Hand-over after the visit to a builder of labelling and pick-and-place machines.

They need a pair of AC servo motors of one series, 750 W and 400 W, to replace imported ones. They take 20,000 of each a year. Figures below are large/small.

**Fits their machines**
- Flange 80/60 mm square, pilot 70/50 h7, 3 mm high. Four holes of 6/4.5 mm on a 90/70 mm circle, with bolt heads behind the flange.
- Shaft 19/14 h6, 35/30 mm long, keyway 6 x 3.5 x 25 / 5 x 3 x 20 mm.
- Their drives run on 220 V mains with a 310 V link, and give 5/3.5 A continuously and 15/11 A at peak. They want an absolute 17-bit angle within the turn over RS-485, on a 5 V supply.
- Two leads, ending in their 4-pole power and 9-pole encoder plugs.

**Duty**
- 2.39/1.27 N m continuously at 3,000 rpm, 7.2/3.8 N m peak, in 40 °C air on a 250 x 250 x 6 mm aluminium plate.
- Shaft load 390/245 N radial at mid-shaft and 150/74 N axial, for 10,000 hours.
- Smooth at low speed; labels show any ripple.
- Dust and oil mist: IP54. A 50 N tug on a lead must not reach its cores.

**Limits**
- Length behind the mounting face 175/140 mm, leads not counted. Only the cable outlet may rise above the flange's square, by 15 mm at most.
- Mass 3.5/1.6 kg without leads.
- Their fitters must be able to change damaged leads without opening the motor's windings or bearings.
- Factory cost 55/40 euros, leads included.

No brake is wanted. We wind, machine, grind and assemble in house. Suppliers nearby do sheet metal, forging, sand, gravity and pressure casting, extrusion, sintering, stamping, plastics, rubber, circuit boards and all usual finishes.

**Design reasoning**

**What the flange leaves for the motor**

Figures are for the 80 frame, and those of the 60 frame come second where given. The mounting bolts fill the corners of the square, so the body is notched there for their heads. An M5 head, 8.5 mm across, clears the notch by 0.8 mm. A 75 mm stator (56 mm) nearly fills what is left, with a wall of 2.45 mm (1.9 mm) at the notches. Screws that hold the body together cannot use the corners either, so they sit 12.5 degrees past the bolts, on an 83 mm circle.

**Torque without ripple**

With magnets on the rotor's surface, rated torque asks for a shear of T/2V = 2.39 / (2 x 90 cm³) = 13 kPa on the 44 mm rotor, and 19 kPa on the small one. The second figure is high for a motor without a fan, and it sets the small stack's length: 45 mm, against 59.5 mm.

Twelve teeth with one coil each face ten poles. Eight poles would be simpler, but they cog in 24 strong steps a turn where ten give 60 weak ones, and use the copper 7% less well (winding factor 0.866 against 0.933). A winding spread over many slots would also run smoothly, but its ends cross one another. Ours stand at most 8 mm (6 mm) past the stack, which helps with the 140 mm limit.

The stator is 0.35 mm electrical steel, because its field alternates at 250 Hz. The rotor sheet is 41 mm across and fits in the 46 mm slug from the stator's bore, so one die can cut both. Ten N42SH magnets are glued on flats and bound with 0.25 mm of glass fibre. This leaves 0.75 mm of free gap (0.55 mm).

The drive fixes the turns. With 68 turns of 0.56 mm wire a tooth (100 of 0.38 mm), the warm motor gives an estimated 0.63 N m an ampere (0.48). Rated torque then takes about 4 A (2.8 A). The motor induces 0.63 x 314 / √3 = 114 V between lines at 3,000 rpm, against 219 V from the link.

**A thin shell that grips the stator**

The housing is a 6063 extrusion, sawn and bored. Casting it in one with the front shield would save a joint, but a 113 mm core at 1.5 degrees of draft leaves up to 3.0 mm a side to bore away, more than the wall itself. The same section in steel would weigh about 1.10 kg in place of 0.38 kg and take the motor to 3.7 kg.

The stack is shrunk in, 0.09 mm tight. Aluminium outgrows steel by 75 x 11.5e-6 x 70 = 0.06 mm when the case reaches 90 °C, so the grip alone is not trusted. A 3 mm pin through the wall runs in a keyway of the sheets. At peak torque it carries 7.2 / 0.037 = 195 N, or 28 MPa in shear.

The shields are die-cast A380, which pays at 20,000 a year. Each has its bearing seat and its spigot turned in one setting, so the rotor is centred in the bore.

**Shaft loads and growth**

A 19 mm shaft needs a 20 mm journal, so the front bearing is a 6204 (6202). The rear one is a 6202 (6001), small enough to pass through the stator, so the finished rotor goes in from the front.

The shaft widens to 20 mm (15 mm) for the seal and bearing only behind the mounting face. With both 4 mm further forward the motors would be 4 mm shorter and the front bearing's radial load 3 to 4% lower, but the last 4 mm of the shaft would miss its h6 size.

The radial load gives the front bearing 390 x 135.5 / 101 = 523 N. It also takes the 150 N thrust and about 152 N of preload. With a catalogue rating of 12.7 kN, the equivalent load is 0.56 x 523 + 1.8 x 302 = 836 N and the life about 19,500 hours. The small motor's comes to about 24,000.

The front bearing is locked both ways, its outer ring by bonding and a bevelled ring that leaves no end play. The rear one floats against a wave washer, because housing and shaft grow apart by about 0.08 mm over the 101 mm between bearings. The radial load bends the C45 shaft with 390 x 34.5 mm = 13.5 N m under the front bearing, about 17 MPa (23 MPa) before notch effects. A fivefold notch factor would still leave it under C45's endurance of about 250 MPa.

**One angle sensor for both motors**

An optical disc would need a clean room and closer bearings. The cost aim rules it out and asks for one encoder in both frames. A magnet on the shaft's end turns under a sensor chip on a board, which stores the electrical zero.

The magnet sits in a brass hub on a 1:10 taper. The hub is 11.8 mm across, so even the small motor's rear bearing can be drawn off over it. A moulded carrier centres the board, and its two wings stand 165 degrees apart so that it fits one way only. A steel cup keeps the phase leads' field off the chip.

**Getting mains and signal out of a small cover**

Two cable glands on the back would add about 19 mm and bring the small motor to 149 mm. Instead a moulded outlet lies on a pad on top of the encoder cover, and the leads leave it rearward. It rises 10.6 mm above the square (7.2 mm).

Its four screws squeeze the gasket and close two pairs of jaws on both sheaths, to 85% of their diameter. The rubber seal behind the jaws only seals. A wall in the cap and a web in the gasket part mains from signal, and the cores go round opposite sides of the encoder. The outlet's front has two blind holes.

The phases end in a plug on a tall socket, which stands on the winding's connection ring and reaches through a window in the rear shield. Earth and braid have a lug each.

**Order of assembly and service**

The stator is wound, connected, impregnated and shrunk into the housing. The rear shield goes on over the phase socket. The rotor, already in the front shield, follows from the front. Then come hub, magnet and encoder, and last the cover, wired on the bench. To change the leads, a fitter removes four cover screws, two earth screws and two plugs, and fits a spare cover that is already wired. Windings and bearings stay closed.

**Check against the brief**

- Flange and plugs: met, 80/60 mm, pilot 70/50 h7, four 6/4.5 mm holes on 90/70 mm, 4 and 9 poles.
- Supply: not shown until the winding's inductive voltage is worked out and the 5 V circuit drawn.
- Shaft: met, 19/14 by 35/30 mm with the keyways asked for. The h6 size reaches the mounting face.
- Rated and peak torque: to be tested. The estimates at the shaft are 2.46 and 7.49 N m (1.30 and 3.90), only 2 to 4% over.
- Drive current: 4 and 12.5 A (2.8 and 9.2 A) by estimate; to be tested.
- Continuous duty at 40 °C: to be tested. The small winding carries 1.4 / 0.113 = 12 A/mm² and is estimated just under 135 °C, within class F.
- Bearing life: met for fatigue, about 19,500 and 24,000 hours against 10,000. Grease and lip seal at 95 °C are to be tested.
- Smoothness: to be tested; cogging is estimated under 1% of rated torque.
- 17 bits: not shown. The chip isn't in the model yet; one that resolves 0.0027 degrees must be chosen. Accuracy is to be tested.
- IP54 and the 50 N tug: to be tested.
- Length: met, 161 and 130 mm of 175 and 140. Outlet: met, 10.6 and 7.2 mm of 15.
- Mass: met by estimate, 3.0 and 1.3 kg of 3.5 and 1.6.
- Lead change: met.
- Cost: not costed; parts, leads and labour must be priced against 55 and 40 euros. The shared encoder, the extruded housing, the cast shields and the common die serve it.

Some weak spots stay open. The winding has no temperature sensor, so the drive must guard it by current. At peak the motors put 12.5 and 9.2 A through a power plug rated for 9 A, so peaks must be short and allowed by its maker, or the buyer must agree to a stronger plug. The buyer's drives could feed 5 and 3.5 A without end, which heats the windings (5 / 4)² = 1.56 times as much as the rated current. The motors' data sheet must therefore have each drive limited to 4 A continuously and 12.5 A at peak (2.8 and 9.2 A). The buyer has yet to confirm these limits and the drives' overload trip. The torque tests will correct these figures, and a heating test of plug and winding, still to be done, must set how long a peak may last. The board's socket is rated for 105 °C, close to the case's heat, so the board's own must be worked out. The phase pads lie only 3.5 mm from the rear bearing's boss, to be checked against IEC 60664-1, and must be coated if too near.

design.py (build123d, millimetres) builds the pieces and their assembly, and ends with product, the parts list, where each made piece names the folder of its shop programs. Its other words: bodies: what moves as one, the first standing still; joins: how the copies of a body hold; joints: a tree, each at 0 in the pose drawn; cables: drawn only; order: each copy with the way it comes from, and how far; show: about six seconds of the product at work; stands: false if it is held, hung or bolted down; mounted: what a wall, door or bench holds; yearly: how many are made in a year; spec: the ratings, loads, sizes and flows of such a product; drives: what moves each axis; tools: tool points with their payload; tolerances: datums, sizes and fits that matter, by piece. Part 1 of 2:

FILE: design.py
"""AC servo motors of one series: 80 frame, 750 W, and 60 frame, 400 W, both 3,000 rpm with a 17-bit encoder.

Round pieces are drawn along z, which runs from the mounting face to the rear; +y is up.
"""
from math import ceil, cos, pi, radians, sin, tan

from build123d import *


YEARLY = 20000
LINK_VOLTS = 310  # the drive's link on 220 V mains

# Castings and mouldings
STOCK = 0.5  # on each machined face of a die casting
DRAFT_OUT, DRAFT_IN, DRAFT_MOULD = 1.5, 3, 1
CAST_FILLET = 0.7
LEAD_IN = 0.3

# Fits
BEARING_TIGHT = 0.01  # journals, k5
BEARING_SLIDE = 0.01  # the floating bearing's seat, H6
BEARING_BOND = 0.02  # the locked bearing's seat, H7: room for its retaining compound
SHRINK, RING_SHRINK = 0.04, 0.06  # on the shaft: the steel core, and the aluminium rings, which lose 0.02 when hot
SPIGOT_PLAY, COVER_PLAY = 0.03, 0.15  # the shields centre the rotor; the cover only has to find its O-ring
H6_UNDER, H7_UNDER = 0.01, 0.02
CORD, GLAND_DEPTH, GLAND_WIDTH = 1.5, 1.2, 2  # O-rings, squeezed 20%

# Standard parts
PITCH = {2: 0.4, 2.5: 0.45, 3: 0.5, 4: 0.7}
CLEARANCE = {2: 2.4, 2.5: 2.9, 3: 3.4, 4: 4.5}
CAP_HEAD = {2: (3.8, 1.5), 2.5: (4.5, 2), 3: (5.5, 2.5), 4: (7, 3)}  # ISO 4762: head, key
PAN_HEAD = {2: (4, 1.6), 2.2: (4, 1.6), 2.5: (5, 2.1), 3: (5.6, 2.4)}  # ISO 7045: head, height
BEARINGS = {6204: (20, 47, 14, 28.6), 6202: (15, 35, 11, 21.4), 6001: (12, 28, 8, 17.1)}  # bore, outside, width, inner ring
SHAFT_RINGS = {20: (1.2, 19, 1.3, 2.6, 4), 15: (1, 14.3, 1.1, 2.2, 3.6)}  # DIN 471: thickness, groove, its width, band, lug
BORE_RINGS = {47: (1.75, 49.5, 1.85, 4.4, 6.4), 35: (1.5, 37, 1.6, 3.4, 5.4)}  # sizes of DIN 472, likewise
RING_BEVEL, RING_RESERVE, RING_RELIEF = 15, 0.3, 0.15  # the bore ring wedges in a bevelled groove, short of its floor and its front wall
DOWEL_D, DOWEL_LENGTH, DOWEL_PROUD, DOWEL_SOCKET = 3, 8, 2.5, 3.2
DOWEL_DRILL, DOWEL_TIGHT, DOWEL_LOOSE = 2.8, 2.98, 3.1
MOUTH = 0.2  # chamfer of tapped and reamed holes

# Both frames, outside
PILOT_HEIGHT = 3
RECESS_Z, HUB_Z, RIB_Z, RIB_ROUND = 4.5, 1.5, 3, 0.9
TIE_ANGLE = 45 + 12.5
POCKET_ANGLE = 90 - TIE_ANGLE  # coring pockets and the dowels lie opposite the tie screws
SEAL_Z, SEAL_WIDTH = 3, 5
SHAFT_STEP_Z, SHAFT_CONE = 0, 2  # h6 up to the mounting face; the lip seal and the bearing ride up this cone

# Both frames, inside
WEB, REAR_WEB, RIB = 3, 4, 2.5
RELIEF_Z, BEARING_Z = 9, 10
WAVE_GAP, WAVE_SQUEEZE, WAVES = 1.5, 0.3, 3
SLOTS, POLES, SHEET = 12, 10, 0.35
PEGS, PEG_ANGLE, PEG_LENGTH, PIN_BITE = 3, 90, 2.5, 0.1
PEG_HOLE_SETS = (PEG_ANGLE, PEG_ANGLE + 360 / SLOTS)  # the second set, one tooth on, stays empty and cancels the first one's cogging
SLOT_FILLET, LINER, LINER_BACK = 0.35, 0.2, 0.3
PATHS = 2  # the two coil pairs of a phase lie in parallel, so that the wire and its needle are thin
KEY_ANGLE, KEY_PLAY, KEY_BACK = 270, 0.1, 8  # the pin that keys the stator lies underneath, so far from the stack's rear end
SEAT_SHORT = 1.2  # the stator's seat ends so far inside the stack
GATE_ROOM = 0.55  # at least, round the front former's rim, for the vestige of its gate
BAND, BALANCE_RING, MAGNET_PLAY = 0.25, 3, 0.5
UNDERCUT_WIDTH, SHORT_UNDERCUT, UNDERCUT_DEPTH = 2, 1.1, 0.2
RING_BOARD, PIN_PROUD, CUP_PLAY, CUP_ROOM, CUP_DRAFT = 1.2, 0.6, 0.1, 0.25, 0.7

# The phase socket stands on the connection ring and reaches through the rear shield
PHASE_ANGLE, PHASE_PITCH, PHASE_PLAY = 270, 4.2, 0.3
PHASE_LENGTH, PHASE_WIDTH, PHASE_HEIGHT = 13, 4.6, 20.5
PHASE_TAIL, PHASE_TAIL_OFFSET, PHASE_DRILL = 0.8, 1.4, 1
PHASE_CELL, PHASE_NOSE, PHASE_GRIP = 3, 6, 8
LATCH_WIDTH, LATCH_T, LATCH_BARB, LATCH_REACH = 2.2, 0.8, 0.4, 2

# Encoder, the same in both frames, with z from the rear shield's back
SEAT_Z, SEAT_D, SEAT_BORE, SEAT_PAD = 4, 29.5, 24, 6.5
WING_R, WING_T, WING_SCREW, WING_SCREW_LENGTH = 18, 2, 2.5, 6
WING_ANGLES = (0, 165)  # not opposite, so that the encoder fits one way only
EARTH_R, EARTH_SCREW, EARTH_SCREW_LENGTH = 18.5, 3, 5
EARTH_ANGLES = (200, 308)  # the protective earth, and the braid of the encoder cable
LUG_T, LUG_REACH, LUG_BARREL, LUG_TURN = 0.8, 7.5, 2.6, 15
LOCK_WASHER = (6, 3.2, 0.4)  # DIN 6797 A: outside, bore, thickness
STUB_D, STUB_TAPER, STUB_FROM, STUB_TO = 9, 1 / 10, -4, 4
HUB_D, HUB_MOUTH_Z = 11.8, -3  # the rear bearing and the rear shield pass over the hub
HUB_BORE_DEPTH, HUB_SEAT, HUB_MAGNET_SEAT = 7.5, 10, 13.5  # from the hub's mouth
HUB_SCREW, HUB_SCREW_LENGTH, HUB_COUNTERBORE = 3, 8, 6
HUB_ENGAGED = HUB_SCREW_LENGTH - (HUB_MOUTH_Z + HUB_SEAT - STUB_TO)
CENTRE_D = 4.5  # the 60 degree centre round the stub's thread
SENSOR_MAGNET = (8, 2.5)  # a solid disc: about 100 mT at the sensor, 1.4 away
CARRIER_D, CARRIER_WALL, CARRIER_SPIGOT, CARRIER_BOSS = 29.6, 2, 2, 4.6
BOARD_D, BOARD_T, BOARD_Z = 27, 1.6, 15.5
BOARD_SCREW, BOARD_SCREW_LENGTH, BOARD_SCREW_R, BOARD_HOLE, BOARD_PILOT = 2.2, 9.5, 10.6, 2.4, 1.8
BOARD_TOP, SPACER_D, SPACER_HEIGHT = BOARD_Z + BOARD_T, 4.4, 2.5
SOCKET_Y, SOCKET, SOCKET_PITCH, SOCKET_MATED = 7.6, (9.5, 4.25, 4.05), 1.25, 7.3  # JST GH, five poles, top entry
SCREEN_T, SCREEN_FROM, SCREEN_RADIUS, SCREEN_WINDOW = 0.5, 12, 1.5, (11, 6.2)
SCREEN_TO = BOARD_TOP + SPACER_HEIGHT + SCREEN_T
SCREEN_TRIM = 0.4  # room over the carrier's shoulder for the trimmed rim
SCREEN_BORE, SCREEN_HEIGHT = CARRIER_D + 0.16, SCREEN_TO - SCREEN_FROM

# Cover and outlet, with z from the rear shield's back
COVER_LENGTH, COVER_WALL, COVER_FLANGE, COVER_SCREW_LENGTH, COVER_ROUND = 32, 2.2, 3.5, 8, 4
CAP_Z, CAP_EDGE, WINDOW_LENGTH, WINDOW_CORNER, DIVIDER = 4, 3, 8, 2.5, 1
GASKET_FREE, GASKET_FITTED, GASKET_COLLAR = 1.25, 1, 1  # 50 Shore A
SEAL_TIGHT, SEAL_BEAD, SEAL_FLANGE = 0.2, 0.8, 1.5  # cable seal
JAW_T, JAW_PITCH, JAW_BACK, JAW_GRIP = 1.2, 2.5, 1.1, 0.85  # two pairs of jaws close each sheath to 85%
BED_T, BED_PLAY = 1.2, 0.15

# Cables
POWER_D, POWER_CORE = 5.5, 1.7  # 4 x 0.75 mm2, ETFE cores for 600 V and 150 C
SIGNAL_D, SIGNAL_CORE, SIGNAL_SLEEVE, DRAIN, BRAID_TAIL = 4, 0.8, 2.3, 0.4, 1  # two twisted pairs of 0.14 mm2, a drain wire and a braid
BEND, CORE_PITCH = 3.15, 2  # bend radius in diameters; the power cores' spacing in their bundle
SIGNAL_LOOP_R, BRAID_LOOP_R, LOOP_START, LOOP_STEP = 18.3, 21, 30, 36  # the service loops, round from the top
PLUG_LENGTH, PLUG_PITCH, PLUG_WALL = 24, 4.14, 0.75  # Mini-Universal MATE-N-LOK
PLUG_ROWS = {"power": 2, "encoder": 3}


def lean(height, angle):
    return height * tan(radians(angle))


def polar(radius, angle):
    return radius * cos(radians(angle)), radius * sin(radians(angle))


def radial(radius, angle, z):
    """A place whose z points away from the axis."""
    return Rot(0, 0, angle) * Pos(radius, 0, z) * Rot(0, 90, 0)


class Frame:
    """The sizes that change with the frame: by(80 frame, 60 frame)."""

    def __init__(f, side):
        by = lambda large, small: large if side == 80 else small
        f.side = side
        f.place = Plane((by(0, -75.5), by(0, -3), side / 2), x_dir=(-1, 0, 0), z_dir=(0, 1, 0)).location

        # Ratings
        f.watts, f.rated_nm, f.peak_nm, f.amps, f.peak_amps = by((750, 2.39, 7.2, 4, 12.5), (400, 1.27, 3.8, 2.8, 9.2))
        f.radial_n, f.axial_n = by((390, 150), (245, 74))

        # Standard servo flange, pilot h7; shaft h6 with a keyway to DIN 6885
        f.bolt_circle, f.bolt_d = by(90, 70), by(6, 4.5)
        f.pilot_d = by(70, 50)
        f.shaft_d, f.shaft_length = by(19, 14), by(35, 30)
        f.key_width, f.key_depth, f.key_length = by((6, 3.5, 25), (5, 3, 20))

        # Front shield
        f.flange_t, f.corner = by(8, 6), by(4, 3)
        f.recess_d, f.hub_d, f.seal_d, f.front_rib = by(66, 47), by(36, 27), by(32, 24), by(2.5, 2)
        f.tie_circle, f.tie_d, f.counterbore = by(83, 62), by(4, 3), by(8, 6)
        f.tie_length, f.rear_screw_length, f.tie_thread = by((12, 16, 10), (10, 12, 8.5))
        f.front_bearing, f.rear_bearing = by(6204, 6202), by(6202, 6001)
        f.front_boss_d, f.front_boss_z, f.relief_d = by(55, 42), by(28, 24), by(41, 31)
        f.throat_d, f.pocket_d = f.seal_d - 1.2, by(5, 2.6)

        # Housing and rear shield
        f.length, f.rear_t = by(129, 98), by(8, 7)
        f.band, f.notch = by(26.5, 19.5), by(30, 22.8)
        f.grooves, f.groove_width, f.groove_depth = by((12, 17, 22), (9, 12.5, 16)), by(2.2, 1.6), by(1.5, 1.2)
        f.stator_d, f.stator_shrink = by(75, 56), 0.09  # bore H6; 0.03 and 0.045 tight at 90 C, and a pin keys the stack at any heat
        f.key_pin_d, f.key_pin_length = by((3, 4), (2.5, 3))
        f.front_bore, f.rear_bore, f.extruded_bore = f.stator_d - 1.6, f.stator_d + 0.4, f.stator_d - 2.6
        f.spigot, f.spigot_wall = by(5, 4), by(4.2, 3)
        f.rear_boss_d, f.passage_d = by(40.5, 32.5), by(16, 14)
        f.phase_r = by(23.3, 19.2)

        # Stator
        f.sheets, f.stack_z = by(170, 129), by(42.5, 31.5)  # stator and rotor are stacked to height, within one sheet
        f.stator_bore, f.tooth, f.tip, f.slot_opening = by((46, 5.4, 0.8, 2.8), (32, 3.7, 0.6, 2))
        f.shoe_r, f.yoke_r = by(24.8, 17.3), by(33.2, 24.8)
        f.pin_r, f.pin_d, f.peg_d, f.seam_d = by((34.4, 1, 2, 2), (25.8, 0.8, 1.5, 1.6))
        f.pin_side, f.pin_length = by((0.8, 8.5), (0.6, 6.5))
        f.former_d, f.former_t, f.saddle = by(71.6, 53.8), by(2, 1.5), by(1, 0.6)
        f.former_height, f.former_notch, f.former_flange = by((10, 6.5, 6.5), (6.7, 4.4, 5))
        # The needle's lane is over three wires wide. With its enamel the wire fills 65% and 68% of the coil that is left beside it.
        f.turns, f.wire_d, f.needle_gap = by((68, 0.56, 1.8), (100, 0.38, 1.3))
        f.ring_d, f.ring_bore = by((72, 42.4), (54, 34))
        f.cup_wall, f.cup_bore = by((1.2, 54), (0.9, 44.6))

        # Rotor
        f.collar_d, f.core_d, f.neck_d, f.tail_d = by((27, 24, 20, 12), (20, 18, 16, 10))
        f.flat_r, f.nib_r = by(19, 12.7), by(20.5, 13.8)
        f.stacking_r, f.stacking_d = by((15, 2), (10.8, 1.5))
        f.magnet_width, f.magnet_t, f.magnet_crown = by((11, 3, 14), (7.5, 2.5, 10.5))
        f.wave_bore, f.wave_strip, f.wave_free = by((27, 0.6, 2.4), (21, 0.4, 2.4))  # 152 and 79 N of preload, as much as the rated thrust

        # Encoder cover
        f.cover_bore, f.cover_flange_d, f.gate_land = by(58, 47), by(67, 55), by(30, 21)
        f.cover_spigot_bore, f.cover_circle, f.cover_screw, f.lug_d = by((54, 71, 3, 6.4), (44.6, 55.4, 2.5, 5.4))
        f.pad_y, f.pad_width = by(32, 25.5), by(32, 26)

        # Outlet
        f.cap_width, f.cap_top, f.cap_chamfer = by((18, 50.6, 3.4), (14, 37.2, 2.5))
        f.cap_length = by(21, 19.6)
        f.entry_d, f.entry_x, f.entry_y, f.entry_depth = by((5.2, 4.4, 45.7, 2.2), (4, 3.4, 33.5, 1.8))
        f.cap_wall, f.cap_rear, f.foot_t = by((1.8, 2.2, 2), (1.2, 1.8, 1.6))
        f.cap_screw, f.cap_screw_length, f.cap_screw_x = by((2.5, 6, 12.3), (2, 5, 10))
        f.cable_y, f.cable_gap, f.seal_wall, f.seal_squeeze = by((40, 1.9, 1, 0.32), (31.7, 0.7, 0.6, 0.2))

        # What follows from them
        f.journal_d, f.front_seat_d, front_width, _ = BEARINGS[f.front_bearing]
        f.rear_journal_d, f.rear_seat_d, rear_width, _ = BEARINGS[f.rear_bearing]
        f.collar_z = BEARING_Z + front_width
        f.stack = f.sheets * SHEET
        f.stack_end = f.stack_z + f.stack
        f.joint_z = f.length - f.rear_t
        f.housing_length = f.joint_z - f.flange_t
        f.wave_z = f.length - REAR_WEB - WAVE_GAP
        f.rear_bearing_z = f.wave_z - rear_width
        f.rotor_r, f.magnet_length = f.flat_r + f.magnet_t, f.stack - MAGNET_PLAY
        f.balance_bore = f.core_d + SHRINK - RING_SHRINK
        f.ring_z = f.stack_end + f.former_height
        f.ring_top = f.ring_z + RING_BOARD
        f.pin_z = f.ring_top + PIN_PROUD - f.pin_length
        f.coil_from, f.coil_to = f.shoe_r + 0.15, f.yoke_r - LINER - 0.05
        f.key_pin_z, f.key_pin_r = f.stack_end - KEY_BACK, side / 2 - f.key_pin_length
        f.counterbore_depth = f.tie_d + 0.2
        f.dowel_at = polar(f.tie_circle / 2, POCKET_ANGLE)
        f.cap_height = f.cap_top - f.pad_y - GASKET_FITTED
        f.cap_engaged = f.cap_screw_length - f.foot_t - GASKET_FITTED
        f.window_width, f.window_z = f.cap_width - 2 * f.cap_wall + 1.8, CAP_Z + f.cap_wall + 0.3 + WINDOW_LENGTH / 2

        # In the outlet, from the cap's front face and its underside; the power cable lies on its +x side
        span = POWER_D + f.cable_gap + SIGNAL_D
        f.cables = ((span - POWER_D) / 2, POWER_D), ((SIGNAL_D - span) / 2, SIGNAL_D)
        f.cable_height, f.divider_x = f.cable_y - f.pad_y - GASKET_FITTED, (SIGNAL_D - POWER_D) / 2
        f.seal_width, f.seal_height = span + 2 * f.seal_wall, POWER_D + 2 * f.seal_wall
        f.sheath_end = f.cap_wall + 10
        f.jaws = [f.cap_length - f.cap_rear - JAW_BACK - JAW_T / 2 - k * JAW_PITCH for k in (1, 0)]
        f.cap_screws = [(way * f.cap_screw_x, y) for y in (CAP_EDGE, f.jaws[0]) for way in (1, -1)]

    def at(f, z, x=0, y=0):
        """The place of a piece that stands z behind the mounting face."""
        return f.place * Pos(x, y, z)

    def around(f, z, radius, count, start=0):
        return [f.at(z) * place for place in PolarLocations(radius, count, start).local_locations]

    def turned(f, z, radius, angles):
        return [f.at(z) * Rot(0, 0, angle) * Pos(radius, 0) for angle in angles]

    def pad(f):
        """The outlet's pad on the cover: z upward, y to the rear from the cap's front face."""
        return Plane((0, f.pad_y, CAP_Z), x_dir=(-1, 0, 0), z_dir=(0, 1, 0))

    def on_pad(f, height, x=0, y=0):
        return f.at(f.length) * f.pad().location * Pos(x, y, height)


F80, F60 = FRAMES = Frame(80), Frame(60)
ON_BASE = (Align.CENTER, Align.CENTER, Align.MIN)
FLIP = Rot(0, 180, 0)


def half_section(points, rounded=(), radius=CAST_FILLET):
    """A sketch to revolve about z, through (r, z) points; the corners at the listed points are rounded."""
    with BuildSketch(Plane.XZ) as section:
        Polygon(*points, align=None)
        if rounded:
            fillet([vertices().sort_by_distance((*corner, 0))[0] for corner in rounded], radius)
    return section.sketch


def tap_depths(d, engaged):
    """Depth of the thread and of its core hole, for a screw that goes in so far."""
    thread = round(engaged + 1.5 * PITCH[d], 1)
    return thread, round(thread + 2 * PITCH[d], 1)


def tapped_hole(d, engaged):
    """A blind thread that goes down from z = 0, with its core hole and drill point."""
    thread, drilled = tap_depths(d, engaged)
    core = (d - PITCH[d]) / 2
    with BuildPart() as hole:
        revolve(half_section([(0, 0), (d / 2 + MOUTH, 0), (d / 2, -MOUTH), (d / 2, -thread), (core, -thread), (core, -drilled), (0, -drilled - lean(core, 20))]), Axis.Z)
    return hole.part


def reamed_hole(d, depth):
    """A blind dowel hole that goes down from z = 0, with its pilot hole and drill point."""
    pilot = DOWEL_DRILL / 2
    with BuildPart() as hole:
        revolve(half_section([(0, 0), (d / 2 + MOUTH, 0), (d / 2, -MOUTH), (d / 2, -depth), (pilot, -depth), (pilot, -depth - 0.8), (0, -depth - 0.8 - lean(pilot, 20))]), Axis.Z)
    return hole.part


def spigot_outline(f, bore, way):
    """The turned spigot that enters a bore of the housing, from the joint face at z = 0 to its tip, with its O-ring groove."""
    r, floor, land = (bore - SPIGOT_PLAY) / 2, bore / 2 - GLAND_DEPTH, (f.spigot - GLAND_WIDTH) / 2
    points = [(r, 0), (r, land), (floor, land), (floor, land + GLAND_WIDTH), (r, land + GLAND_WIDTH), (r, f.spigot - LEAD_IN), (r - LEAD_IN, f.spigot)]
    return [(radius, way * z) for radius, z in points]


# ---------------------------------------------------------------- body


def body_outline(f):
    """The square of the frame, its corners notched for the heads of the mounting bolts."""
    half = f.side / 2
    quarter = [Vector(half, f.band), Vector(f.notch, f.band), Vector(f.band, f.notch), Vector(f.band, half)]
    with BuildSketch() as outline:
        Polygon(*[corner.rotate(Axis.Z, 90 * k) for k in range(4) for corner in quarter], align=None)
        fillet(vertices(), CAST_FILLET)
    return outline.sketch


def cast_rib(start, end, width, floor, top):
    """Along +x between two radii, from the level floor to the level top: drafted, rounded, and blended into its floor."""
    way, root = (1 if top > floor else -1), width / 2 + 0.15
    foot, crest = floor - 0.05 * way, root - lean(abs(top - floor), DRAFT_IN)
    side = [(root + 1, foot - way), (root + 1, foot), (root, foot), (crest, top)]
    with BuildPart() as rib:
        with BuildSketch(Plane.YZ.offset(start)):
            Polygon(*[(-y, z) for y, z in side], *reversed(side), align=None)
            fillet(vertices().filter_by_position(Axis.Y, top - 0.01, top + 0.01), RIB_ROUND)
            fillet(vertices().filter_by(lambda corner: abs(abs(corner.X) - root) < 0.01), CAST_FILLET)
        extrude(amount=end - start)
    return rib.part


def front_shield_casting(f):
    back, tip, floor = f.flange_t + STOCK, f.flange_t + f.spigot + STOCK, RECESS_Z + WEB
    pilot, spigot, hollow = f.pilot_d / 2 + STOCK, f.front_bore / 2 + STOCK, f.front_bore / 2 - f.spigot_wall
    seal, throat, relief, seat = (d / 2 - STOCK for d in (f.seal_d, f.throat_d, f.relief_d, f.front_seat_d))
    top, seal_floor, boss_end = -PILOT_HEIGHT - STOCK, SEAL_Z + SEAL_WIDTH - STOCK, f.front_boss_z + STOCK
    recess = [(f.hub_d / 2 + lean(RECESS_Z - HUB_Z, DRAFT_IN), RECESS_Z), (f.recess_d / 2 - lean(RECESS_Z - top, DRAFT_IN), RECESS_Z)]
    room = [(hollow - lean(tip - floor, DRAFT_IN), floor), (f.front_boss_d / 2 + lean(boss_end - floor, DRAFT_OUT), floor)]
    pilot_root, spigot_root = (pilot + lean(PILOT_HEIGHT, DRAFT_IN), -STOCK), (spigot + lean(f.spigot, DRAFT_IN), back)
    seat_root, relief_root = (seat + 0.2 - lean(boss_end - BEARING_Z, DRAFT_OUT), BEARING_Z + STOCK), (relief - 0.1, RELIEF_Z + STOCK)
    with BuildPart() as casting:
        with BuildSketch(Plane.XY.offset(back)):
            Rectangle(f.side, f.side)
            chamfer(vertices(), f.corner)
        extrude(amount=-back - STOCK, taper=DRAFT_OUT)
        Hole(hollow + 1)
        revolve(half_section([
            (seal, HUB_Z), (f.hub_d / 2, HUB_Z), *recess, (f.recess_d / 2, top), (pilot, top), pilot_root, (spigot + 1.2, -STOCK), (spigot + 1.2, back),
            spigot_root, (spigot, tip), (hollow, tip), *room, (f.front_boss_d / 2, boss_end), (seat + 0.2, boss_end), seat_root, (relief, BEARING_Z + STOCK),
            relief_root, (throat + 0.1, RELIEF_Z + STOCK), (throat, seal_floor), (seal - lean(SEAL_WIDTH, DRAFT_IN), seal_floor)],
            [(f.hub_d / 2, HUB_Z), *recess, *room, pilot_root, spigot_root, seat_root, relief_root]), Axis.Z)
        with PolarLocations(0, 4, 45):  # four ribs in the recess
            add(cast_rib(f.hub_d / 2 - 1, f.recess_d / 2 + 0.6, f.front_rib, RECESS_Z, RIB_Z))
        with PolarLocations(0, 8):  # eight ribs round the bearing boss
            add(cast_rib(f.front_boss_d / 2 - 1, hollow + 1, RIB, floor, tip - 1))
        with BuildSketch(Plane.XY.offset(-STOCK)):  # cored leads of the bolt and tie holes
            with PolarLocations(f.bolt_circle / 2, 4, 45):
                Circle(f.bolt_d / 2 - STOCK / 2)
            with PolarLocations(f.tie_circle / 2, 4, TIE_ANGLE):
                Circle(CLEARANCE[f.tie_d] / 2 - STOCK / 2)
        extrude(amount=back + STOCK, taper=DRAFT_IN, mode=Mode.SUBTRACT)
        with BuildSketch(Plane.XY.offset(-STOCK)):
            with PolarLocations(f.tie_circle / 2, 4, TIE_ANGLE):
                Circle(f.counterbore / 2 - STOCK)
        extrude(amount=f.counterbore_depth, taper=DRAFT_IN, mode=Mode.SUBTRACT)
        with BuildSketch(Plane.XY.offset(back)):  # coring pockets under the housing, the fourth place left for the dowel
            with PolarLocations(f.tie_circle / 2, 3, POCKET_ANGLE + 90, 270):
                Circle(f.pocket_d / 2)
        extrude(amount=WEB - back, taper=DRAFT_IN, mode=Mode.SUBTRACT)
    return casting.part


def front_face_outline(f):
    """As turned, from the flange's corner in to the pilot's top."""
    r = (f.pilot_d - H7_UNDER) / 2
    return [(0.7 * f.side, 0), (r, 0), (r, LEAD_IN - PILOT_HEIGHT), (r - LEAD_IN, -PILOT_HEIGHT), (f.recess_d / 2 - 1, -PILOT_HEIGHT)]


def seal_bore_outline(f):
    """As bored from the front: the lip seal's seat and the throat behind it."""
    r = f.seal_d / 2
    return [(r + LEAD_IN, HUB_Z), (r, HUB_Z + LEAD_IN), (r, SEAL_Z + SEAL_WIDTH), (f.throat_d / 2, SEAL_Z + SEAL_WIDTH), (f.throat_d / 2, RELIEF_Z + 1)]


def front_seat_outline(f):
    """As bored from the rear: the locked bearing's seat, H7, and the relief that clears its inner ring."""
    r, relief = (f.front_seat_d + BEARING_BOND) / 2, f.relief_d / 2
    return [(r + 2 * LEAD_IN, f.front_boss_z), (r, f.front_boss_z - 2 * LEAD_IN), (r, BEARING_Z), (relief, BEARING_Z), (relief, RELIEF_Z), (f.throat_d / 2 - 1, RELIEF_Z)]


def ring_groove_outline(f):
    """The bore ring's groove, from inside the seat; z = 0 is the bearing's back. Its bevelled rear wall wedges the ring against the bearing."""
    thickness, groove_d, _, _, _ = BORE_RINGS[f.front_seat_d]
    start, floor = f.front_seat_d / 2 - RING_RESERVE, groove_d / 2
    return [(start, -RING_RELIEF), (floor, -RING_RELIEF), (floor, thickness - lean(floor - start, RING_BEVEL)), (start, thickness)]


def make_front_shield(f):
    face, seal, seat = front_face_outline(f), seal_bore_outline(f), front_seat_outline(f)
    spigot = [(r, z + f.flange_t) for r, z in spigot_outline(f, f.front_bore, 1)]
    far, inner, beyond = face[0][0], f.front_bore / 2 - f.spigot_wall - 1, f.front_boss_z + 2
    with BuildPart() as shield:
        add(front_shield_casting(f))
        revolve(half_section([*face, (face[-1][0], -2 * PILOT_HEIGHT), (far, -2 * PILOT_HEIGHT)]), Axis.Z, mode=Mode.SUBTRACT)
        revolve(half_section([(0, HUB_Z), *seal, (0, seal[-1][1])]), Axis.Z, mode=Mode.SUBTRACT)
        revolve(half_section([(far, f.flange_t), *spigot, (inner, spigot[-1][1]), (inner, f.front_boss_z), *seat, (0, RELIEF_Z), (0, beyond), (far, beyond)]), Axis.Z, mode=Mode.SUBTRACT)
        revolve(half_section([(r, z + f.collar_z) for r, z in ring_groove_outline(f)]), Axis.Z, mode=Mode.SUBTRACT)
        with Locations(FLIP):
            with PolarLocations(f.bolt_circle / 2, 4, 45):
                Hole(f.bolt_d / 2)
        with PolarLocations(f.tie_circle / 2, 4, TIE_ANGLE):
            Hole(CLEARANCE[f.tie_d] / 2)
            Cylinder(f.counterbore / 2, f.counterbore_depth, align=ON_BASE, mode=Mode.SUBTRACT)
        with Locations((*f.dowel_at, f.flange_t)):
            add(reamed_hole(DOWEL_LOOSE, DOWEL_SOCKET), mode=Mode.SUBTRACT)
    return shield.part


def housing_section(f):
    """The extruded profile: on each side a flat band between two sets of three grooves."""
    with BuildSketch() as section:
        add(body_outline(f))
        with PolarLocations(f.side / 2, 4):
            with Locations(*[(0, way * y) for y in f.grooves for way in (1, -1)]):
                RectangleRounded(2 * f.groove_depth, f.groove_width, 0.5, mode=Mode.SUBTRACT)
        Circle(f.extruded_bore / 2, mode=Mode.SUBTRACT)
    return section.sketch


def housing_bore_outline(f):
    """As bored from the rear in one chucking: rear register, stator seat with its shoulder, front register."""
    rear, seat, front = f.rear_bore / 2, f.stator_d / 2, f.front_bore / 2
    end, seat_end, shoulder = f.housing_length, f.stack_end - f.flange_t - SEAT_SHORT, f.stack_z - f.flange_t
    clear, floor = f.former_d / 2 + GATE_ROOM, shoulder - f.former_t
    relief = [(clear, shoulder), (clear, floor), (front, floor - 3 * LEAD_IN)] if clear > front else [(front, shoulder)]
    return [(rear + LEAD_IN, end), (rear, end - 3 * LEAD_IN), (rear, seat_end + 1), (seat, seat_end), (seat, shoulder), *relief, (front, 3 * LEAD_IN), (front + LEAD_IN, 0)]


def key_pin_hole(f):
    return f.key_pin_d - (DOWEL_D - DOWEL_TIGHT)


def make_housing(f):
    with BuildPart() as housing:
        extrude(housing_section(f), f.housing_length)
        revolve(half_section([(0, f.housing_length), *housing_bore_outline(f), (0, 0)]), Axis.Z, mode=Mode.SUBTRACT)
        with Locations((0, 0, f.stack_z - f.flange_t)):  # undercut at the shoulder
            Cylinder(f.stator_d / 2 + UNDERCUT_DEPTH, SHORT_UNDERCUT, align=ON_BASE, mode=Mode.SUBTRACT)
        with PolarLocations(f.tie_circle / 2, 4, TIE_ANGLE):
            with Locations(FLIP, Pos(0, 0, f.housing_length)):
                add(tapped_hole(f.tie_d, f.tie_thread), mode=Mode.SUBTRACT)
        with Locations(f.dowel_at):
            with Locations(FLIP, Pos(0, 0, f.housing_length)):
                add(reamed_hole(DOWEL_TIGHT, DOWEL_LENGTH - DOWEL_PROUD), mode=Mode.SUBTRACT)
        with Locations(radial(f.side / 2, KEY_ANGLE, f.key_pin_z - f.flange_t)):  # reamed for the stator's pin
            CounterSinkHole(key_pin_hole(f) / 2, key_pin_hole(f) / 2 + MOUTH, f.key_pin_length, 90)
    return housing.part


def rear_shield_casting(f):
    """z = 0 is the joint with the housing. Only its rim shows."""
    tip, floor, back, top = -f.spigot - STOCK, f.rear_t - REAR_WEB, f.rear_t + STOCK, f.rear_t + SEAT_Z + STOCK
    spigot, hollow, boss_end = f.rear_bore / 2 + STOCK, f.rear_bore / 2 - f.spigot_wall, f.rear_bearing_z - f.joint_z - 2 * STOCK
    seat, passage, rim = f.rear_seat_d / 2 - STOCK, f.passage_d / 2, f.cover_bore / 2 + STOCK
    rise = lean(SEAT_Z, DRAFT_IN)
    room = [(f.rear_boss_d / 2 + lean(floor - boss_end, DRAFT_OUT), floor), (hollow - lean(floor - tip, DRAFT_IN), floor)]
    channel = [(f.cover_spigot_bore / 2, f.rear_t), (SEAT_D / 2 + rise, f.rear_t)]
    seat_root, spigot_root = (seat + 0.2 - lean(floor - boss_end, DRAFT_OUT), floor - STOCK), (spigot + lean(f.spigot, DRAFT_IN), -STOCK)
    rim_root, well_root = (rim + rise, back), (SEAT_BORE / 2 - STOCK - rise, f.rear_t)
    with BuildPart() as casting:
        extrude(Pos(0, 0, -STOCK) * body_outline(f), back + STOCK, taper=DRAFT_OUT)
        Hole(hollow + 1)
        revolve(half_section([
            (passage, floor - STOCK), seat_root, (seat + 0.2, boss_end), (f.rear_boss_d / 2, boss_end), *room, (hollow, tip), (spigot, tip), spigot_root,
            (spigot + 1.1, -STOCK), (hollow + 2, back), rim_root, (rim, top), (f.cover_spigot_bore / 2 + rise, top), *channel, (SEAT_D / 2, top),
            (SEAT_BORE / 2 - STOCK, top), well_root, (passage + rise, f.rear_t)], [*room, *channel, seat_root, spigot_root, rim_root, well_root]), Axis.Z)
        with PolarLocations(0, 6):
            add(cast_rib(f.rear_boss_d / 2 - 1, hollow + 1, RIB, floor, -STOCK))
        with BuildSketch(Plane.XY.offset(f.rear_t)):  # pads for the encoder's wings and the earth lugs
            for angle in (*WING_ANGLES, *EARTH_ANGLES):
                with PolarLocations((SEAT_D + f.cover_spigot_bore) / 4, 1, angle):
                    Rectangle((f.cover_spigot_bore - SEAT_D) / 2 + 2, SEAT_PAD)
        extrude(amount=top - f.rear_t, taper=DRAFT_IN)
        with BuildSketch(Plane.XY.offset(back)):  # cored leads of the screw holes
            with PolarLocations(f.tie_circle / 2, 4, TIE_ANGLE):
                Circle(CLEARANCE[f.tie_d] / 2 - STOCK / 2)
        extrude(amount=-back - STOCK, taper=DRAFT_IN, mode=Mode.SUBTRACT)
        with BuildSketch(Plane.XY.offset(-STOCK)):  # coring pockets; the fourth place takes the dowel
            with PolarLocations(f.tie_circle / 2, 3, POCKET_ANGLE + 90, 270):
                Circle(f.pocket_d / 2)
        extrude(amount=f.rear_t - WEB + STOCK, taper=DRAFT_IN, mode=Mode.SUBTRACT)
    return casting.part


def rear_seat_outline(f):
    """As bored from the front: the floating bearing's seat, down to the wave washer's floor."""
    r, end, floor = (f.rear_seat_d + BEARING_SLIDE) / 2, f.rear_bearing_z - f.joint_z - STOCK, f.rear_t - REAR_WEB
    return [(r + LEAD_IN, end), (r, end + LEAD_IN), (r, floor), (f.passage_d / 2 - 1, floor)]


def rear_back_outline(f):
    """As turned, from the corner in to the encoder's seat: the cover's face and spigot."""
    r, top = (f.cover_bore - COVER_PLAY) / 2, f.rear_t + SEAT_Z
    return [(0.62 * f.side, f.rear_t), (r, f.rear_t), (r, top - LEAD_IN), (r - LEAD_IN, top), (SEAT_BORE / 2 - 1, top)]


def encoder_seat_outline(f):
    r, top = SEAT_BORE / 2, f.rear_t + SEAT_Z
    return [(r + LEAD_IN, top), (r, top - LEAD_IN), (r, f.rear_t + 1), (r - 1, f.rear_t + 1)]


def make_rear_shield(f):
    spigot, seat, back, centring = spigot_outline(f, f.rear_bore, -1), rear_seat_outline(f), rear_back_outline(f), encoder_seat_outline(f)
    far, inner, top, end = back[0][0], f.rear_bore / 2 - f.spigot_wall - 1, back[-1][1], seat[0][1]
    with BuildPart() as shield:
        add(rear_shield_casting(f))
        revolve(half_section([(far, 0), *spigot, (inner, -f.spigot), (inner, end), *seat, (0, seat[-1][1]), (0, end - 2), (far, end - 2)]), Axis.Z, mode=Mode.SUBTRACT)
        revolve(half_section([*back[:-1], *centring, (0, centring[-1][1]), (0, top + 2), (far, top + 2)]), Axis.Z, mode=Mode.SUBTRACT)
        with PolarLocations(f.tie_circle / 2, 4, TIE_ANGLE):
            Hole(CLEARANCE[f.tie_d] / 2)
        with Locations(Pos(*f.dowel_at) * FLIP):
            add(reamed_hole(DOWEL_LOOSE, DOWEL_SOCKET), mode=Mode.SUBTRACT)
        with BuildSketch(Plane.XY.offset(top)):  # window for the phase socket
            with PolarLocations(f.phase_r, 1, PHASE_ANGLE):
                SlotOverall(PHASE_LENGTH + 2 * PHASE_PLAY, PHASE_WIDTH + 2 * PHASE_PLAY, rotation=90)
        extrude(amount=-SEAT_Z - REAR_WEB - 1, mode=Mode.SUBTRACT)
        with Locations((0, 0, f.rear_t)):
            with PolarLocations(f.cover_circle / 2, 4, 45):
                add(tapped_hole(f.cover_screw, COVER_SCREW_LENGTH - COVER_FLANGE), mode=Mode.SUBTRACT)
        with Locations((0, 0, top)):
            with Locations(*[polar(WING_R, angle) for angle in WING_ANGLES]):
                add(tapped_hole(WING_SCREW, WING_SCREW_LENGTH - WING_T), mode=Mode.SUBTRACT)
            with Locations(*[polar(EARTH_R, angle) for angle in EARTH_ANGLES]):
                add(tapped_hole(EARTH_SCREW, EARTH_SCREW_LENGTH - LUG_T), mode=Mode.SUBTRACT)
    return shield.part


def encoder_cover_casting(f):
    """A cup with four lugs and a pad for the outlet."""
    inside, pad_end = f.cover_bore / 2 - STOCK, CAP_Z + f.cap_length + 1
    with BuildPart() as casting:
        with BuildSketch(Plane.XY.offset(-STOCK)):
            Circle(inside + COVER_WALL + 0.1)
        extrude(amount=COVER_LENGTH + STOCK, taper=DRAFT_OUT)
        fillet(edges().sort_by(Axis.Z)[-1], COVER_ROUND)
        with BuildSketch(Plane.XY.offset(-STOCK)):
            Circle(f.cover_flange_d / 2)
            with PolarLocations(f.cover_circle / 2 - f.lug_d / 2, 4, 45):
                SlotOverall(2 * f.lug_d, f.lug_d)
            RectangleRounded(f.gate_land, f.cover_flange_d / 2, 1, align=(Align.CENTER, Align.MIN))  # a straight land, where the gate is trimmed
        extrude(amount=COVER_FLANGE + STOCK, taper=DRAFT_IN)
        with BuildSketch(Plane.XY.offset(-STOCK)):
            with Locations((0, f.pad_y + STOCK / 2 + lean(pad_end, DRAFT_OUT))):
                RectangleRounded(f.pad_width + 1, f.pad_y / 2, 1, align=(Align.CENTER, Align.MAX))
        extrude(amount=pad_end + STOCK, taper=DRAFT_OUT)
        with BuildSketch(Plane.XY.offset(COVER_FLANGE)):
            with PolarLocations(f.cover_circle / 2, 4, 45):
                Circle(CLEARANCE[f.cover_screw] / 2 + lean(COVER_FLANGE, DRAFT_IN))
        extrude(amount=-COVER_FLANGE - STOCK, taper=DRAFT_IN, mode=Mode.SUBTRACT)
        roof = (inside - lean(COVER_LENGTH - COVER_WALL, DRAFT_OUT), COVER_LENGTH - COVER_WALL)
        revolve(half_section([(0, -STOCK), (inside, -STOCK), roof, (0, roof[1])], [roof], COVER_ROUND - COVER_WALL), Axis.Z, mode=Mode.SUBTRACT)
    return casting.part


def cover_bore_outline(f):
    """As bored: the O-ring's gland and the register."""
    r = f.cover_bore / 2
    return [(r + GLAND_WIDTH, 0), (r + GLAND_WIDTH, GLAND_DEPTH), (r, GLAND_DEPTH), (r, SEAT_Z + 0.5), (r - 1.5, SEAT_Z + 2)]


def window_outline(f, inset=0):
    """On the pad: the window by which the cores enter the cover."""
    with BuildSketch() as window:
        with Locations((0, f.window_z - CAP_Z)):
            RectangleRounded(f.window_width - 2 * inset, WINDOW_LENGTH - 2 * inset, WINDOW_CORNER - inset)
    return window.sketch


def make_encoder_cover(f):
    bore = cover_bore_outline(f)
    with BuildPart() as cover:
        add(encoder_cover_casting(f))
        split(bisect_by=Plane.XY)
        revolve(half_section([(0, 0), *bore, (0, bore[-1][1])]), Axis.Z, mode=Mode.SUBTRACT)
        with BuildSketch(f.pad()):
            with Locations((0, -0.3)):
                Rectangle(f.side, COVER_LENGTH, align=(Align.CENTER, Align.MIN))
        extrude(amount=2, mode=Mode.SUBTRACT)
        with BuildSketch(f.pad()):
            add(window_outline(f))
        extrude(amount=-f.pad_y / 3, mode=Mode.SUBTRACT)
        with Locations(f.pad()):  # blind, so that no water follows the screws in
            with Locations(*f.cap_screws):
                add(tapped_hole(f.cap_screw, f.cap_engaged), mode=Mode.SUBTRACT)
    return cover.part


# ---------------------------------------------------------------- outlet, with z upward from the pad and y to the rear


def cap_profile(width, height, corner):
    """The cap seen from the front, with its draft and its two chamfers."""
    top = width / 2 - lean(height, DRAFT_MOULD) / 2
    side = [(width / 2 + lean(height, DRAFT_MOULD) / 2, 0), (top + lean(corner, DRAFT_MOULD), height - corner), (top - corner, height)]
    with BuildSketch(Plane.XZ) as profile:
        Polygon(*side, *[(-x, z) for x, z in reversed(side)], align=None)
    return profile.sketch


def cap_block(width, front, rear, height, corner):
    """The cap's outside or its hollow, between the front and rear faces at those y."""
    draft = lean(height, DRAFT_MOULD)
    with BuildPart() as block:
        extrude(cap_profile(width, height, corner), rear, both=True)
        with BuildSketch(Plane.YZ):
            Polygon((front, 0), (rear, 0), (rear - draft, height), (front + draft, height), align=None)
        extrude(amount=width, both=True, mode=Mode.INTERSECT)
    return block.part


def jaw_notches(f):
    """The room that the jaws leave for the two sheaths."""
    with BuildPart() as notches:
        with BuildSketch(Plane.XZ.offset(-f.jaws[0] + JAW_T / 2 + 0.3)):
            for x, d in f.cables:
                with Locations((x, f.cable_height)):
                    Circle(JAW_GRIP * d / 2)
        extrude(amount=-JAW_PITCH - JAW_T - 0.6)
    return notches.part


def cap_hollow(f):
    """The room in the cap, less the upper jaws, the wall between power and signal cores, and the wall behind the front holes."""
    under_entries = f.entry_y - f.pad_y - GASKET_FITTED - f.entry_d / 2 - f.cap_wall
    with BuildPart() as hollow:
        add(cap_block(f.cap_width - 2 * f.cap_wall, f.cap_wall, f.cap_length - f.cap_rear, f.cap_height - f.cap_wall, f.cap_chamfer - 0.6 * f.cap_wall))
        with BuildSketch(Plane.XY.offset(f.cable_height)):
            with Locations(*[(0, y) for y in f.jaws]):
                Rectangle(f.cap_width, JAW_T)
        extrude(amount=f.cap_height, taper=-DRAFT_MOULD / 2, mode=Mode.SUBTRACT)
        add(jaw_notches(f))
        with BuildSketch():
            with Locations((f.divider_x, 0)):
                Rectangle(DIVIDER, f.sheath_end - 0.3, align=(Align.CENTER, Align.MIN))
        extrude(amount=f.cap_height, taper=-DRAFT_MOULD / 2, mode=Mode.SUBTRACT)
        with BuildSketch(Plane.XY.offset(under_entries)):
            Rectangle(f.cap_width, f.entry_depth + f.cap_wall, align=(Align.CENTER, Align.MIN))
        extrude(amount=f.cap_height, taper=-DRAFT_MOULD, mode=Mode.SUBTRACT)
    return hollow.part


def cap_entries(f):
    """The two empty holes that face the shaft end. They are too small for a mains cable, and end in a full wall."""
    with BuildPart() as entries:
        with BuildSketch(Plane.XZ):
            with Locations(*[(x, f.entry_y - f.pad_y - GASKET_FITTED) for x in (-f.entry_x, f.entry_x)]):
                Circle(f.entry_d / 2)
        extrude(amount=-f.entry_depth, taper=DRAFT_MOULD)
    return entries.part


def cap_seal_slot(f):
    """The opening in the rear wall that takes the cable seal."""
    with BuildPart() as slot:
        with BuildSketch(Plane.XZ.offset(-f.cap_length)):
            with Locations((0, f.cable_height)):
                SlotOverall(f.seal_width, f.seal_height)
        extrude(amount=f.cap_rear + 0.25, taper=DRAFT_MOULD)
    return slot.part


def make_outlet_cap(f):
    """Its four screws squeeze the gasket, and close its jaws on the cable bed's: this anchors both sheaths against pull, push and twist."""
    with BuildPart() as cap:
        add(cap_block(f.cap_width, 0, f.cap_length, f.cap_height, f.cap_chamfer))
        with BuildSketch():  # foot
            RectangleRounded(f.pad_width, f.jaws[0] + CAP_EDGE, 2, align=(Align.CENTER, Align.MIN))
        extrude(amount=f.foot_t, taper=DRAFT_MOULD)
        with Locations(*f.cap_screws):  # collars that set the gasket's squeeze
            Cylinder(CLEARANCE[f.cap_screw] / 2 + 0.9, GASKET_FITTED, align=(Align.CENTER, Align.CENTER, Align.MAX))
            Hole(CLEARANCE[f.cap_screw] / 2)
        add([cap_hollow(f), cap_entries(f), cap_seal_slot(f)], mode=Mode.SUBTRACT)
    return cap.part


def make_cable_bed(f):
    """The lower jaws. It stands on the gasket, between the cap's divider and its rear wall."""
    width, front = f.cap_width - 2 * (f.cap_wall + BED_PLAY), f.sheath_end - 0.3 + BED_PLAY
    with BuildPart() as bed:
        with BuildSketch():
            with Locations((0, front)):
                Rectangle(width, f.cap_length - f.cap_rear - BED_PLAY - front, align=(Align.CENTER, Align.MIN))
        extrude(amount=BED_T, taper=DRAFT_MOULD)
        with BuildSketch(Plane.XY.offset(BED_T)):
            with Locations(*[(0, y) for y in f.jaws]):
                Rectangle(width - 2 * lean(BED_T, DRAFT_MOULD), JAW_T + lean(f.cable_height - BED_T, DRAFT_MOULD))
        extrude(amount=f.cable_height - BED_T, taper=DRAFT_MOULD / 2)
        add(jaw_notches(f), mode=Mode.SUBTRACT)
    return bed.part


def make_outlet_gasket(f):
    """Its collar lines the cover's window, and a web across it keeps the power cores from the signal cores."""
    with BuildPart() as gasket:
        with BuildSketch():
            RectangleRounded(f.pad_width, f.cap_length, 2, align=(Align.CENTER, Align.MIN))
            with Locations(*f.cap_screws):
                Circle(CLEARANCE[f.cap_screw] / 2 + 1, mode=Mode.SUBTRACT)
        extrude(amount=GASKET_FREE)
        extrude(window_outline(f), -3 * GASKET_COLLAR)
        with BuildSketch():
            add(window_outline(f, GASKET_COLLAR))
            with Locations((f.divider_x, 0)):
                Rectangle(DIVIDER, f.cap_length, align=(Align.CENTER, Align.MIN), mode=Mode.SUBTRACT)
        extrude(amount=3 * GASKET_COLLAR, both=True, mode=Mode.SUBTRACT)
    return gasket.part


def make_cable_seal(f):
    """A twin grommet along z, its flange on z = 0. It only seals: the jaws inside it take the cables' loads."""
    tight = 2 * f.seal_squeeze
    with BuildPart() as seal:
        for z, length, wider, higher in ((0, SEAL_FLANGE, 2, 2), (0, -f.cap_rear, tight, tight), (-f.cap_rear, -SEAL_BEAD, 0, tight + SEAL_BEAD / 2)):
            with BuildSketch(Plane.XY.offset(z)):
                SlotOverall(f.seal_width + wider, f.seal_height + higher)
            extrude(amount=length)
        for x, d in f.cables:
            with Locations((-x, 0)):
                Hole((d - SEAL_TIGHT) / 2)
    return seal.part


# ---------------------------------------------------------------- stator


def slot_corners(f):
    """Half a slot that lies along +x: the tooth's tip, its neck, its root, and the slot's back."""
    half = 180 / SLOTS
    neck, root = (Vector(r, -f.tooth / 2).rotate(Axis.Z, half) for r in (f.shoe_r, f.yoke_r))
    return [(f.stator_bore / 2 + f.tip, f.slot_opening / 2), (neck.X, neck.Y), (root.X, root.Y), (f.yoke_r / cos(radians(half)), 0)]


def slot_room(f):
    corners = slot_corners(f)
    with BuildSketch() as room:
        Polygon(*[(x, -y) for x, y in corners], *corners[-2::-1], align=None)
        fillet(vertices().sort_by(Axis.X)[2:], SLOT_FILLET)
    return room.sketch


def slot_sketch(f, opening):
    with BuildSketch() as slot:
        add(slot_room(f))
        with Locations((f.stator_bore / 2, 0)):
            Rectangle(2 * (f.shoe_r - f.stator_bore / 2), opening)
    return slot.sketch


def make_stator_lamination(f):
    with BuildPart() as lamination:
        with BuildSketch():
            Circle((f.stator_d + f.stator_shrink) / 2)
            Circle(f.stator_bore / 2, mode=Mode.SUBTRACT)
            with PolarLocations(0, SLOTS, 180 / SLOTS):
                add(slot_sketch(f, f.slot_opening), mode=Mode.SUBTRACT)
            for start in PEG_HOLE_SETS:
                with PolarLocations(f.pin_r, PEGS, start):
                    Circle(f.peg_d / 2, mode=Mode.SUBTRACT)
            with PolarLocations(f.stator_d / 2, PEGS, 60):  # grooves for the stack's laser seams
                Circle(f.seam_d / 2, mode=Mode.SUBTRACT)
            with PolarLocations(f.key_pin_r - KEY_PLAY, 1, KEY_ANGLE):  # keyway for the housing's pin, behind a tooth
                RectangleRounded(f.key_pin_length, f.key_pin_d + KEY_PLAY, 0.2, align=(Align.MIN, Align.CENTER), mode=Mode.SUBTRACT)
        extrude(amount=SHEET)
    return lamination.part

def make_coil_former(f):
    """One on each end of the stack: a saddle on each tooth, between an inner flange and the outer wall that holds the pins."""
    inside = f.stator_bore / 2 + 0.1
    with BuildPart() as former:
        with BuildSketch():
            Circle(f.former_d / 2)
            RegularPolygon(inside, SLOTS, major_radius=False, rotation=180 / SLOTS, mode=Mode.SUBTRACT)
            with PolarLocations(0, SLOTS, 180 / SLOTS):
                add(slot_sketch(f, 1.7 * f.slot_opening), mode=Mode.SUBTRACT)
        extrude(amount=f.former_t)
        with BuildSketch(Plane.XY.offset(f.former_t)):
            Circle(f.former_d / 2)
        extrude(amount=f.former_height - f.former_t, taper=DRAFT_MOULD)
        with BuildSketch(Plane.XY.offset(f.former_t)):
            RegularPolygon(f.yoke_r, SLOTS, major_radius=False, rotation=180 / SLOTS)
        extrude(amount=f.former_height, taper=-DRAFT_MOULD, mode=Mode.SUBTRACT)
        with BuildPart(mode=Mode.PRIVATE) as bobbin:
            with BuildSketch(Plane.YZ.offset(f.shoe_r - 0.5)):
                with Locations((0, f.former_t)):
                    RectangleRounded(f.tooth, 2 * f.saddle, f.saddle - 0.1)
            extrude(amount=f.yoke_r - f.shoe_r + 1)
            with BuildSketch(Plane.XY.offset(f.former_t)):
                with Locations((inside, 0)):
                    Rectangle(f.shoe_r - inside, f.tooth + 0.2, align=(Align.MIN, Align.CENTER))
            extrude(amount=f.former_flange - f.former_t, taper=DRAFT_MOULD)
        with PolarLocations(0, SLOTS):
            add(bobbin.part)
        with BuildSketch(Plane.XY.offset(f.former_notch)):
            with PolarLocations(f.pin_r, SLOTS):
                Rectangle(8, f.pin_d + 2 * f.wire_d + 1)
        extrude(amount=f.former_height, taper=-DRAFT_MOULD, mode=Mode.SUBTRACT)
        with Locations((0, 0, f.pin_z - f.stack_end)):
            with PolarLocations(f.pin_r, SLOTS):
                Cylinder((f.pin_d - PIN_BITE) / 2, f.former_height, align=ON_BASE, mode=Mode.SUBTRACT)
        with PolarLocations(f.pin_r, PEGS, PEG_ANGLE):
            Cylinder(f.peg_d / 2 - 0.08, PEG_LENGTH, align=(Align.CENTER, Align.CENTER, Align.MAX))
    return former.part


def make_slot_liner(f):
    with BuildPart() as liner:
        with BuildSketch():
            add(slot_room(f))
            offset(amount=-LINER, mode=Mode.SUBTRACT)
            with Locations((f.stator_bore / 2, 0)):
                Rectangle(2 * (f.shoe_r - f.stator_bore / 2), f.slot_opening + 2 * LINER_BACK, mode=Mode.SUBTRACT)
        extrude(amount=f.stack + 2 * f.former_t)
    return liner.part


def coil_build(f, r):
    """How thick the turns lie on a tooth at that radius."""
    return lean(r, 180 / SLOTS) - f.needle_gap / 2 - f.tooth / 2 - LINER


def make_coil_pair(f):
    """Two neighbouring teeth, wound against each other with one wire, whose ends are wrapped on their pins."""
    first, last = f.coil_from, f.coil_to
    width, length, corner = f.tooth + 2 * LINER, f.stack + 2 * (f.former_t + f.saddle), f.saddle + LINER
    tail_z = f.stack + f.former_notch + f.wire_d
    with BuildPart() as coil:
        for r in (first, last):
            with BuildSketch(Plane.YZ.offset(r)):
                with Locations((0, f.stack / 2)):
                    RectangleRounded(width + 2 * coil_build(f, r), length + 2 * coil_build(f, r), corner + coil_build(f, r))
        loft()
        with BuildSketch(Plane.YZ):
            with Locations((0, f.stack / 2)):
                RectangleRounded(width, length, corner)
        extrude(amount=f.yoke_r, mode=Mode.SUBTRACT)
        with BuildSketch(Plane.YZ.offset(last - 1)):
            with Locations((0, tail_z)):
                Circle(f.wire_d / 2)
        extrude(amount=f.pin_r - last + 1)
        with Locations((f.pin_r, 0, tail_z)):
            Cylinder(f.pin_d / 2 + f.wire_d, 2 * f.wire_d)
            Hole(f.pin_d / 2, f.wire_d)
    with BuildPart() as pair:
        with PolarLocations(0, 2, 0, 2 * 360 / SLOTS):
            add(coil.part)
        with Locations(Rot(0, 0, 180 / SLOTS) * Pos(last - 1, 0, -f.former_t - 0.6) * Rot(90, 0, 0)):
            Cylinder(f.wire_d / 2, f.needle_gap + 2)
    return pair.part


def lead_holes(f):
    """Where the phase socket's tails enter the connection ring: W, V and U."""
    return [tuple(Vector(f.phase_r + PHASE_TAIL_OFFSET, k * PHASE_PITCH).rotate(Axis.Z, PHASE_ANGLE))[:2] for k in (-1, 0, 1)]


def make_connection_ring(f):
    with BuildPart() as ring:
        with BuildSketch():
            Circle(f.ring_d / 2)
            Circle(f.ring_bore / 2, mode=Mode.SUBTRACT)
            with PolarLocations(f.pin_r, SLOTS):
                Circle(f.pin_d / 2 + 0.1, mode=Mode.SUBTRACT)
            with Locations(*lead_holes(f)):
                Circle(PHASE_DRILL / 2, mode=Mode.SUBTRACT)
        extrude(amount=RING_BOARD)
    return ring.part


def make_insulating_cup(f):
    """It stands on the stack, between the live pins and the housing and rear shield: the way round it is over 4 mm from any of them."""
    inside, under = f.ring_d / 2 + CUP_PLAY, f.former_height + RING_BOARD + PIN_PROUD + CUP_ROOM
    rim, top = inside + lean(under, CUP_DRAFT), under + f.cup_wall
    shoulder = (rim + f.cup_wall - lean(top, CUP_DRAFT), top)
    with BuildPart() as cup:
        revolve(half_section([(rim, 0), (rim + f.cup_wall, 0), shoulder, (f.cup_bore / 2, top), (f.cup_bore / 2, under), (inside, under)], [shoulder, (inside, under)], 0.4), Axis.Z)
    return cup.part


# ---------------------------------------------------------------- rotor behind the seal


def shaft_rounds(f):
    """The ground rounds, front to rear: diameter, from, to."""
    core_z, core_end = f.stack_z - BALANCE_RING, f.stack_end + BALANCE_RING + 1.5
    return [(f.shaft_d - H6_UNDER, -f.shaft_length, SHAFT_STEP_Z), (f.journal_d + BEARING_TIGHT, SHAFT_STEP_Z, f.collar_z),
            (f.core_d + SHRINK, core_z, core_end), (f.rear_journal_d + BEARING_TIGHT, f.rear_bearing_z, f.wave_z + 0.5)]


def shaft_outline(f, stock=0):
    """From the drive end to the encoder's stub, with that much left on each ground round."""
    (end, tip, step), (front, _, collar_z), (core, core_z, core_end), (rear, rear_z, rear_end) = [(d / 2, a, b) for d, a, b in shaft_rounds(f)]
    collar, stub, edge = f.collar_d / 2, STUB_D / 2 + stock, 0.5
    stub_z, stub_end = f.length + STUB_FROM, f.length + STUB_TO
    return [(end - edge, tip), (end + stock, tip + edge + stock), (end + stock, step), (front + stock, step + SHAFT_CONE),
            (front + stock, collar_z), (collar - edge, collar_z), (collar, collar_z + edge), (collar, core_z), (core + stock, core_z),
            (core + stock, core_end - 1 - 2 * stock), (core - edge, core_end), (f.neck_d / 2, core_end), (f.neck_d / 2, rear_z), (rear + stock, rear_z),
            (rear + stock, rear_end - edge - stock), (rear - edge, rear_end), (f.tail_d / 2, rear_end), (f.tail_d / 2, stub_z), (stub, stub_z),
            (stub - (stub_end - stub_z) * STUB_TAPER / 2, stub_end)]


def shaft_grooves(f):
    """Diameter, from and width: the retaining ring's groove, and an undercut at each ground shoulder."""
    _, groove_d, groove_width, _, _ = SHAFT_RINGS[f.journal_d]
    under = 2 * UNDERCUT_DEPTH
    return [(groove_d, BEARING_Z - groove_width, groove_width), (f.journal_d - under, f.collar_z - UNDERCUT_WIDTH, UNDERCUT_WIDTH),
            (f.core_d - under, f.stack_z - BALANCE_RING, SHORT_UNDERCUT), (f.rear_journal_d - under, f.rear_bearing_z, UNDERCUT_WIDTH)]


def make_shaft(f):
    outline = shaft_outline(f)
    tip, end = outline[0][1], outline[-1][1]
    with BuildPart() as shaft:
        revolve(half_section([(0, tip), *outline, (0, end)]), Axis.Z)
        for d, z, width in shaft_grooves(f):
            revolve(half_section([(d / 2, z), (f.collar_d, z), (f.collar_d, z + width), (d / 2, z + width)]), Axis.Z, mode=Mode.SUBTRACT)
        with BuildSketch(Plane.YZ.offset(f.key_depth - f.shaft_d / 2)):
            with Locations((0, tip)):
                SlotOverall(2 * f.key_length, f.key_width, rotation=90)
        extrude(amount=-f.shaft_d, mode=Mode.SUBTRACT)
        with Locations((0, 0, end)):
            add(tapped_hole(HUB_SCREW, HUB_ENGAGED), mode=Mode.SUBTRACT)
            CounterSinkHole(HUB_SCREW / 2, CENTRE_D / 2, 2, 60)
    return shaft.part


def rotor_outline(f):
    """Ten flats for the magnets, with a nib between neighbours that spaces them and carries their torque."""
    with BuildSketch() as outline:
        Circle(f.nib_r)
        with PolarLocations(f.flat_r, POLES):
            Rectangle(f.magnet_t, f.magnet_width + 0.1, align=(Align.MIN, Align.CENTER), mode=Mode.SUBTRACT)
    return outline.sketch


def make_rotor_lamination(f):
    """The sheets are stacked on a mandrel and two pins, which line up their nibs, and are welded into one pack."""
    with BuildPart() as lamination:
        extrude(rotor_outline(f), SHEET)
        Hole(f.core_d / 2)
        with PolarLocations(f.stacking_r, 2):
            Hole(f.stacking_d / 2)
    return lamination.part


def make_balance_ring(f):
    with BuildPart() as ring:
        Cylinder(f.rotor_r, BALANCE_RING, align=ON_BASE)
        Hole(f.balance_bore / 2)
        chamfer(edges().filter_by(GeomType.CIRCLE), LEAD_IN)
    return ring.part


def make_magnet(f):
    """A loaf on x = 0; its crown is tighter than the bore, which smooths the field and the cogging."""
    with BuildPart() as magnet:
        with BuildSketch():
            Rectangle(f.magnet_t + 1, f.magnet_width, align=(Align.MIN, Align.CENTER))
            with Locations((f.magnet_t - f.magnet_crown, 0)):
                Circle(f.magnet_crown, mode=Mode.INTERSECT)
        extrude(amount=f.magnet_length)
    return magnet.part


def tube(outside, bore, length):
    with BuildPart() as part:
        Cylinder(outside / 2, length, align=ON_BASE)
        Hole(bore / 2)
    return part.part


def make_magnet_band(f):
    return tube(2 * (f.rotor_r + BAND), 2 * f.rotor_r, f.stack)


# ---------------------------------------------------------------- encoder


def encoder_hub_bore():
    """From the mouth: the taper that locks on the stub."""
    mouth = (STUB_D - (HUB_MOUTH_Z - STUB_FROM) * STUB_TAPER) / 2
    return [(mouth + LEAD_IN, 0), (mouth - LEAD_IN * STUB_TAPER / 2, LEAD_IN), (mouth - HUB_BORE_DEPTH * STUB_TAPER / 2, HUB_BORE_DEPTH), (CLEARANCE[HUB_SCREW] / 2, HUB_BORE_DEPTH)]


def encoder_hub_pocket():
    """From the top: the magnet's pocket, with room for its glue, and under it the screw's head."""
    r, head, top = SENSOR_MAGNET[0] / 2 + 0.03, HUB_COUNTERBORE / 2, HUB_MAGNET_SEAT + SENSOR_MAGNET[1]
    return [(r + LEAD_IN, top), (r, top - LEAD_IN), (r, HUB_MAGNET_SEAT), (head, HUB_MAGNET_SEAT), (head, HUB_SEAT), (CLEARANCE[HUB_SCREW] / 2, HUB_SEAT)]


def make_encoder_hub():
    r, top = HUB_D / 2, HUB_MAGNET_SEAT + SENSOR_MAGNET[1]
    with BuildPart() as hub:
        revolve(half_section([*encoder_hub_bore(), *reversed(encoder_hub_pocket()), (r - LEAD_IN, top), (r, top - LEAD_IN), (r, LEAD_IN), (r - LEAD_IN, 0)]), Axis.Z)
    return hub.part


def make_sensor_magnet():
    with BuildPart() as magnet:
        Cylinder(SENSOR_MAGNET[0] / 2, SENSOR_MAGNET[1], align=ON_BASE)
        chamfer(edges().filter_by(GeomType.CIRCLE), 0.2)
    return magnet.part
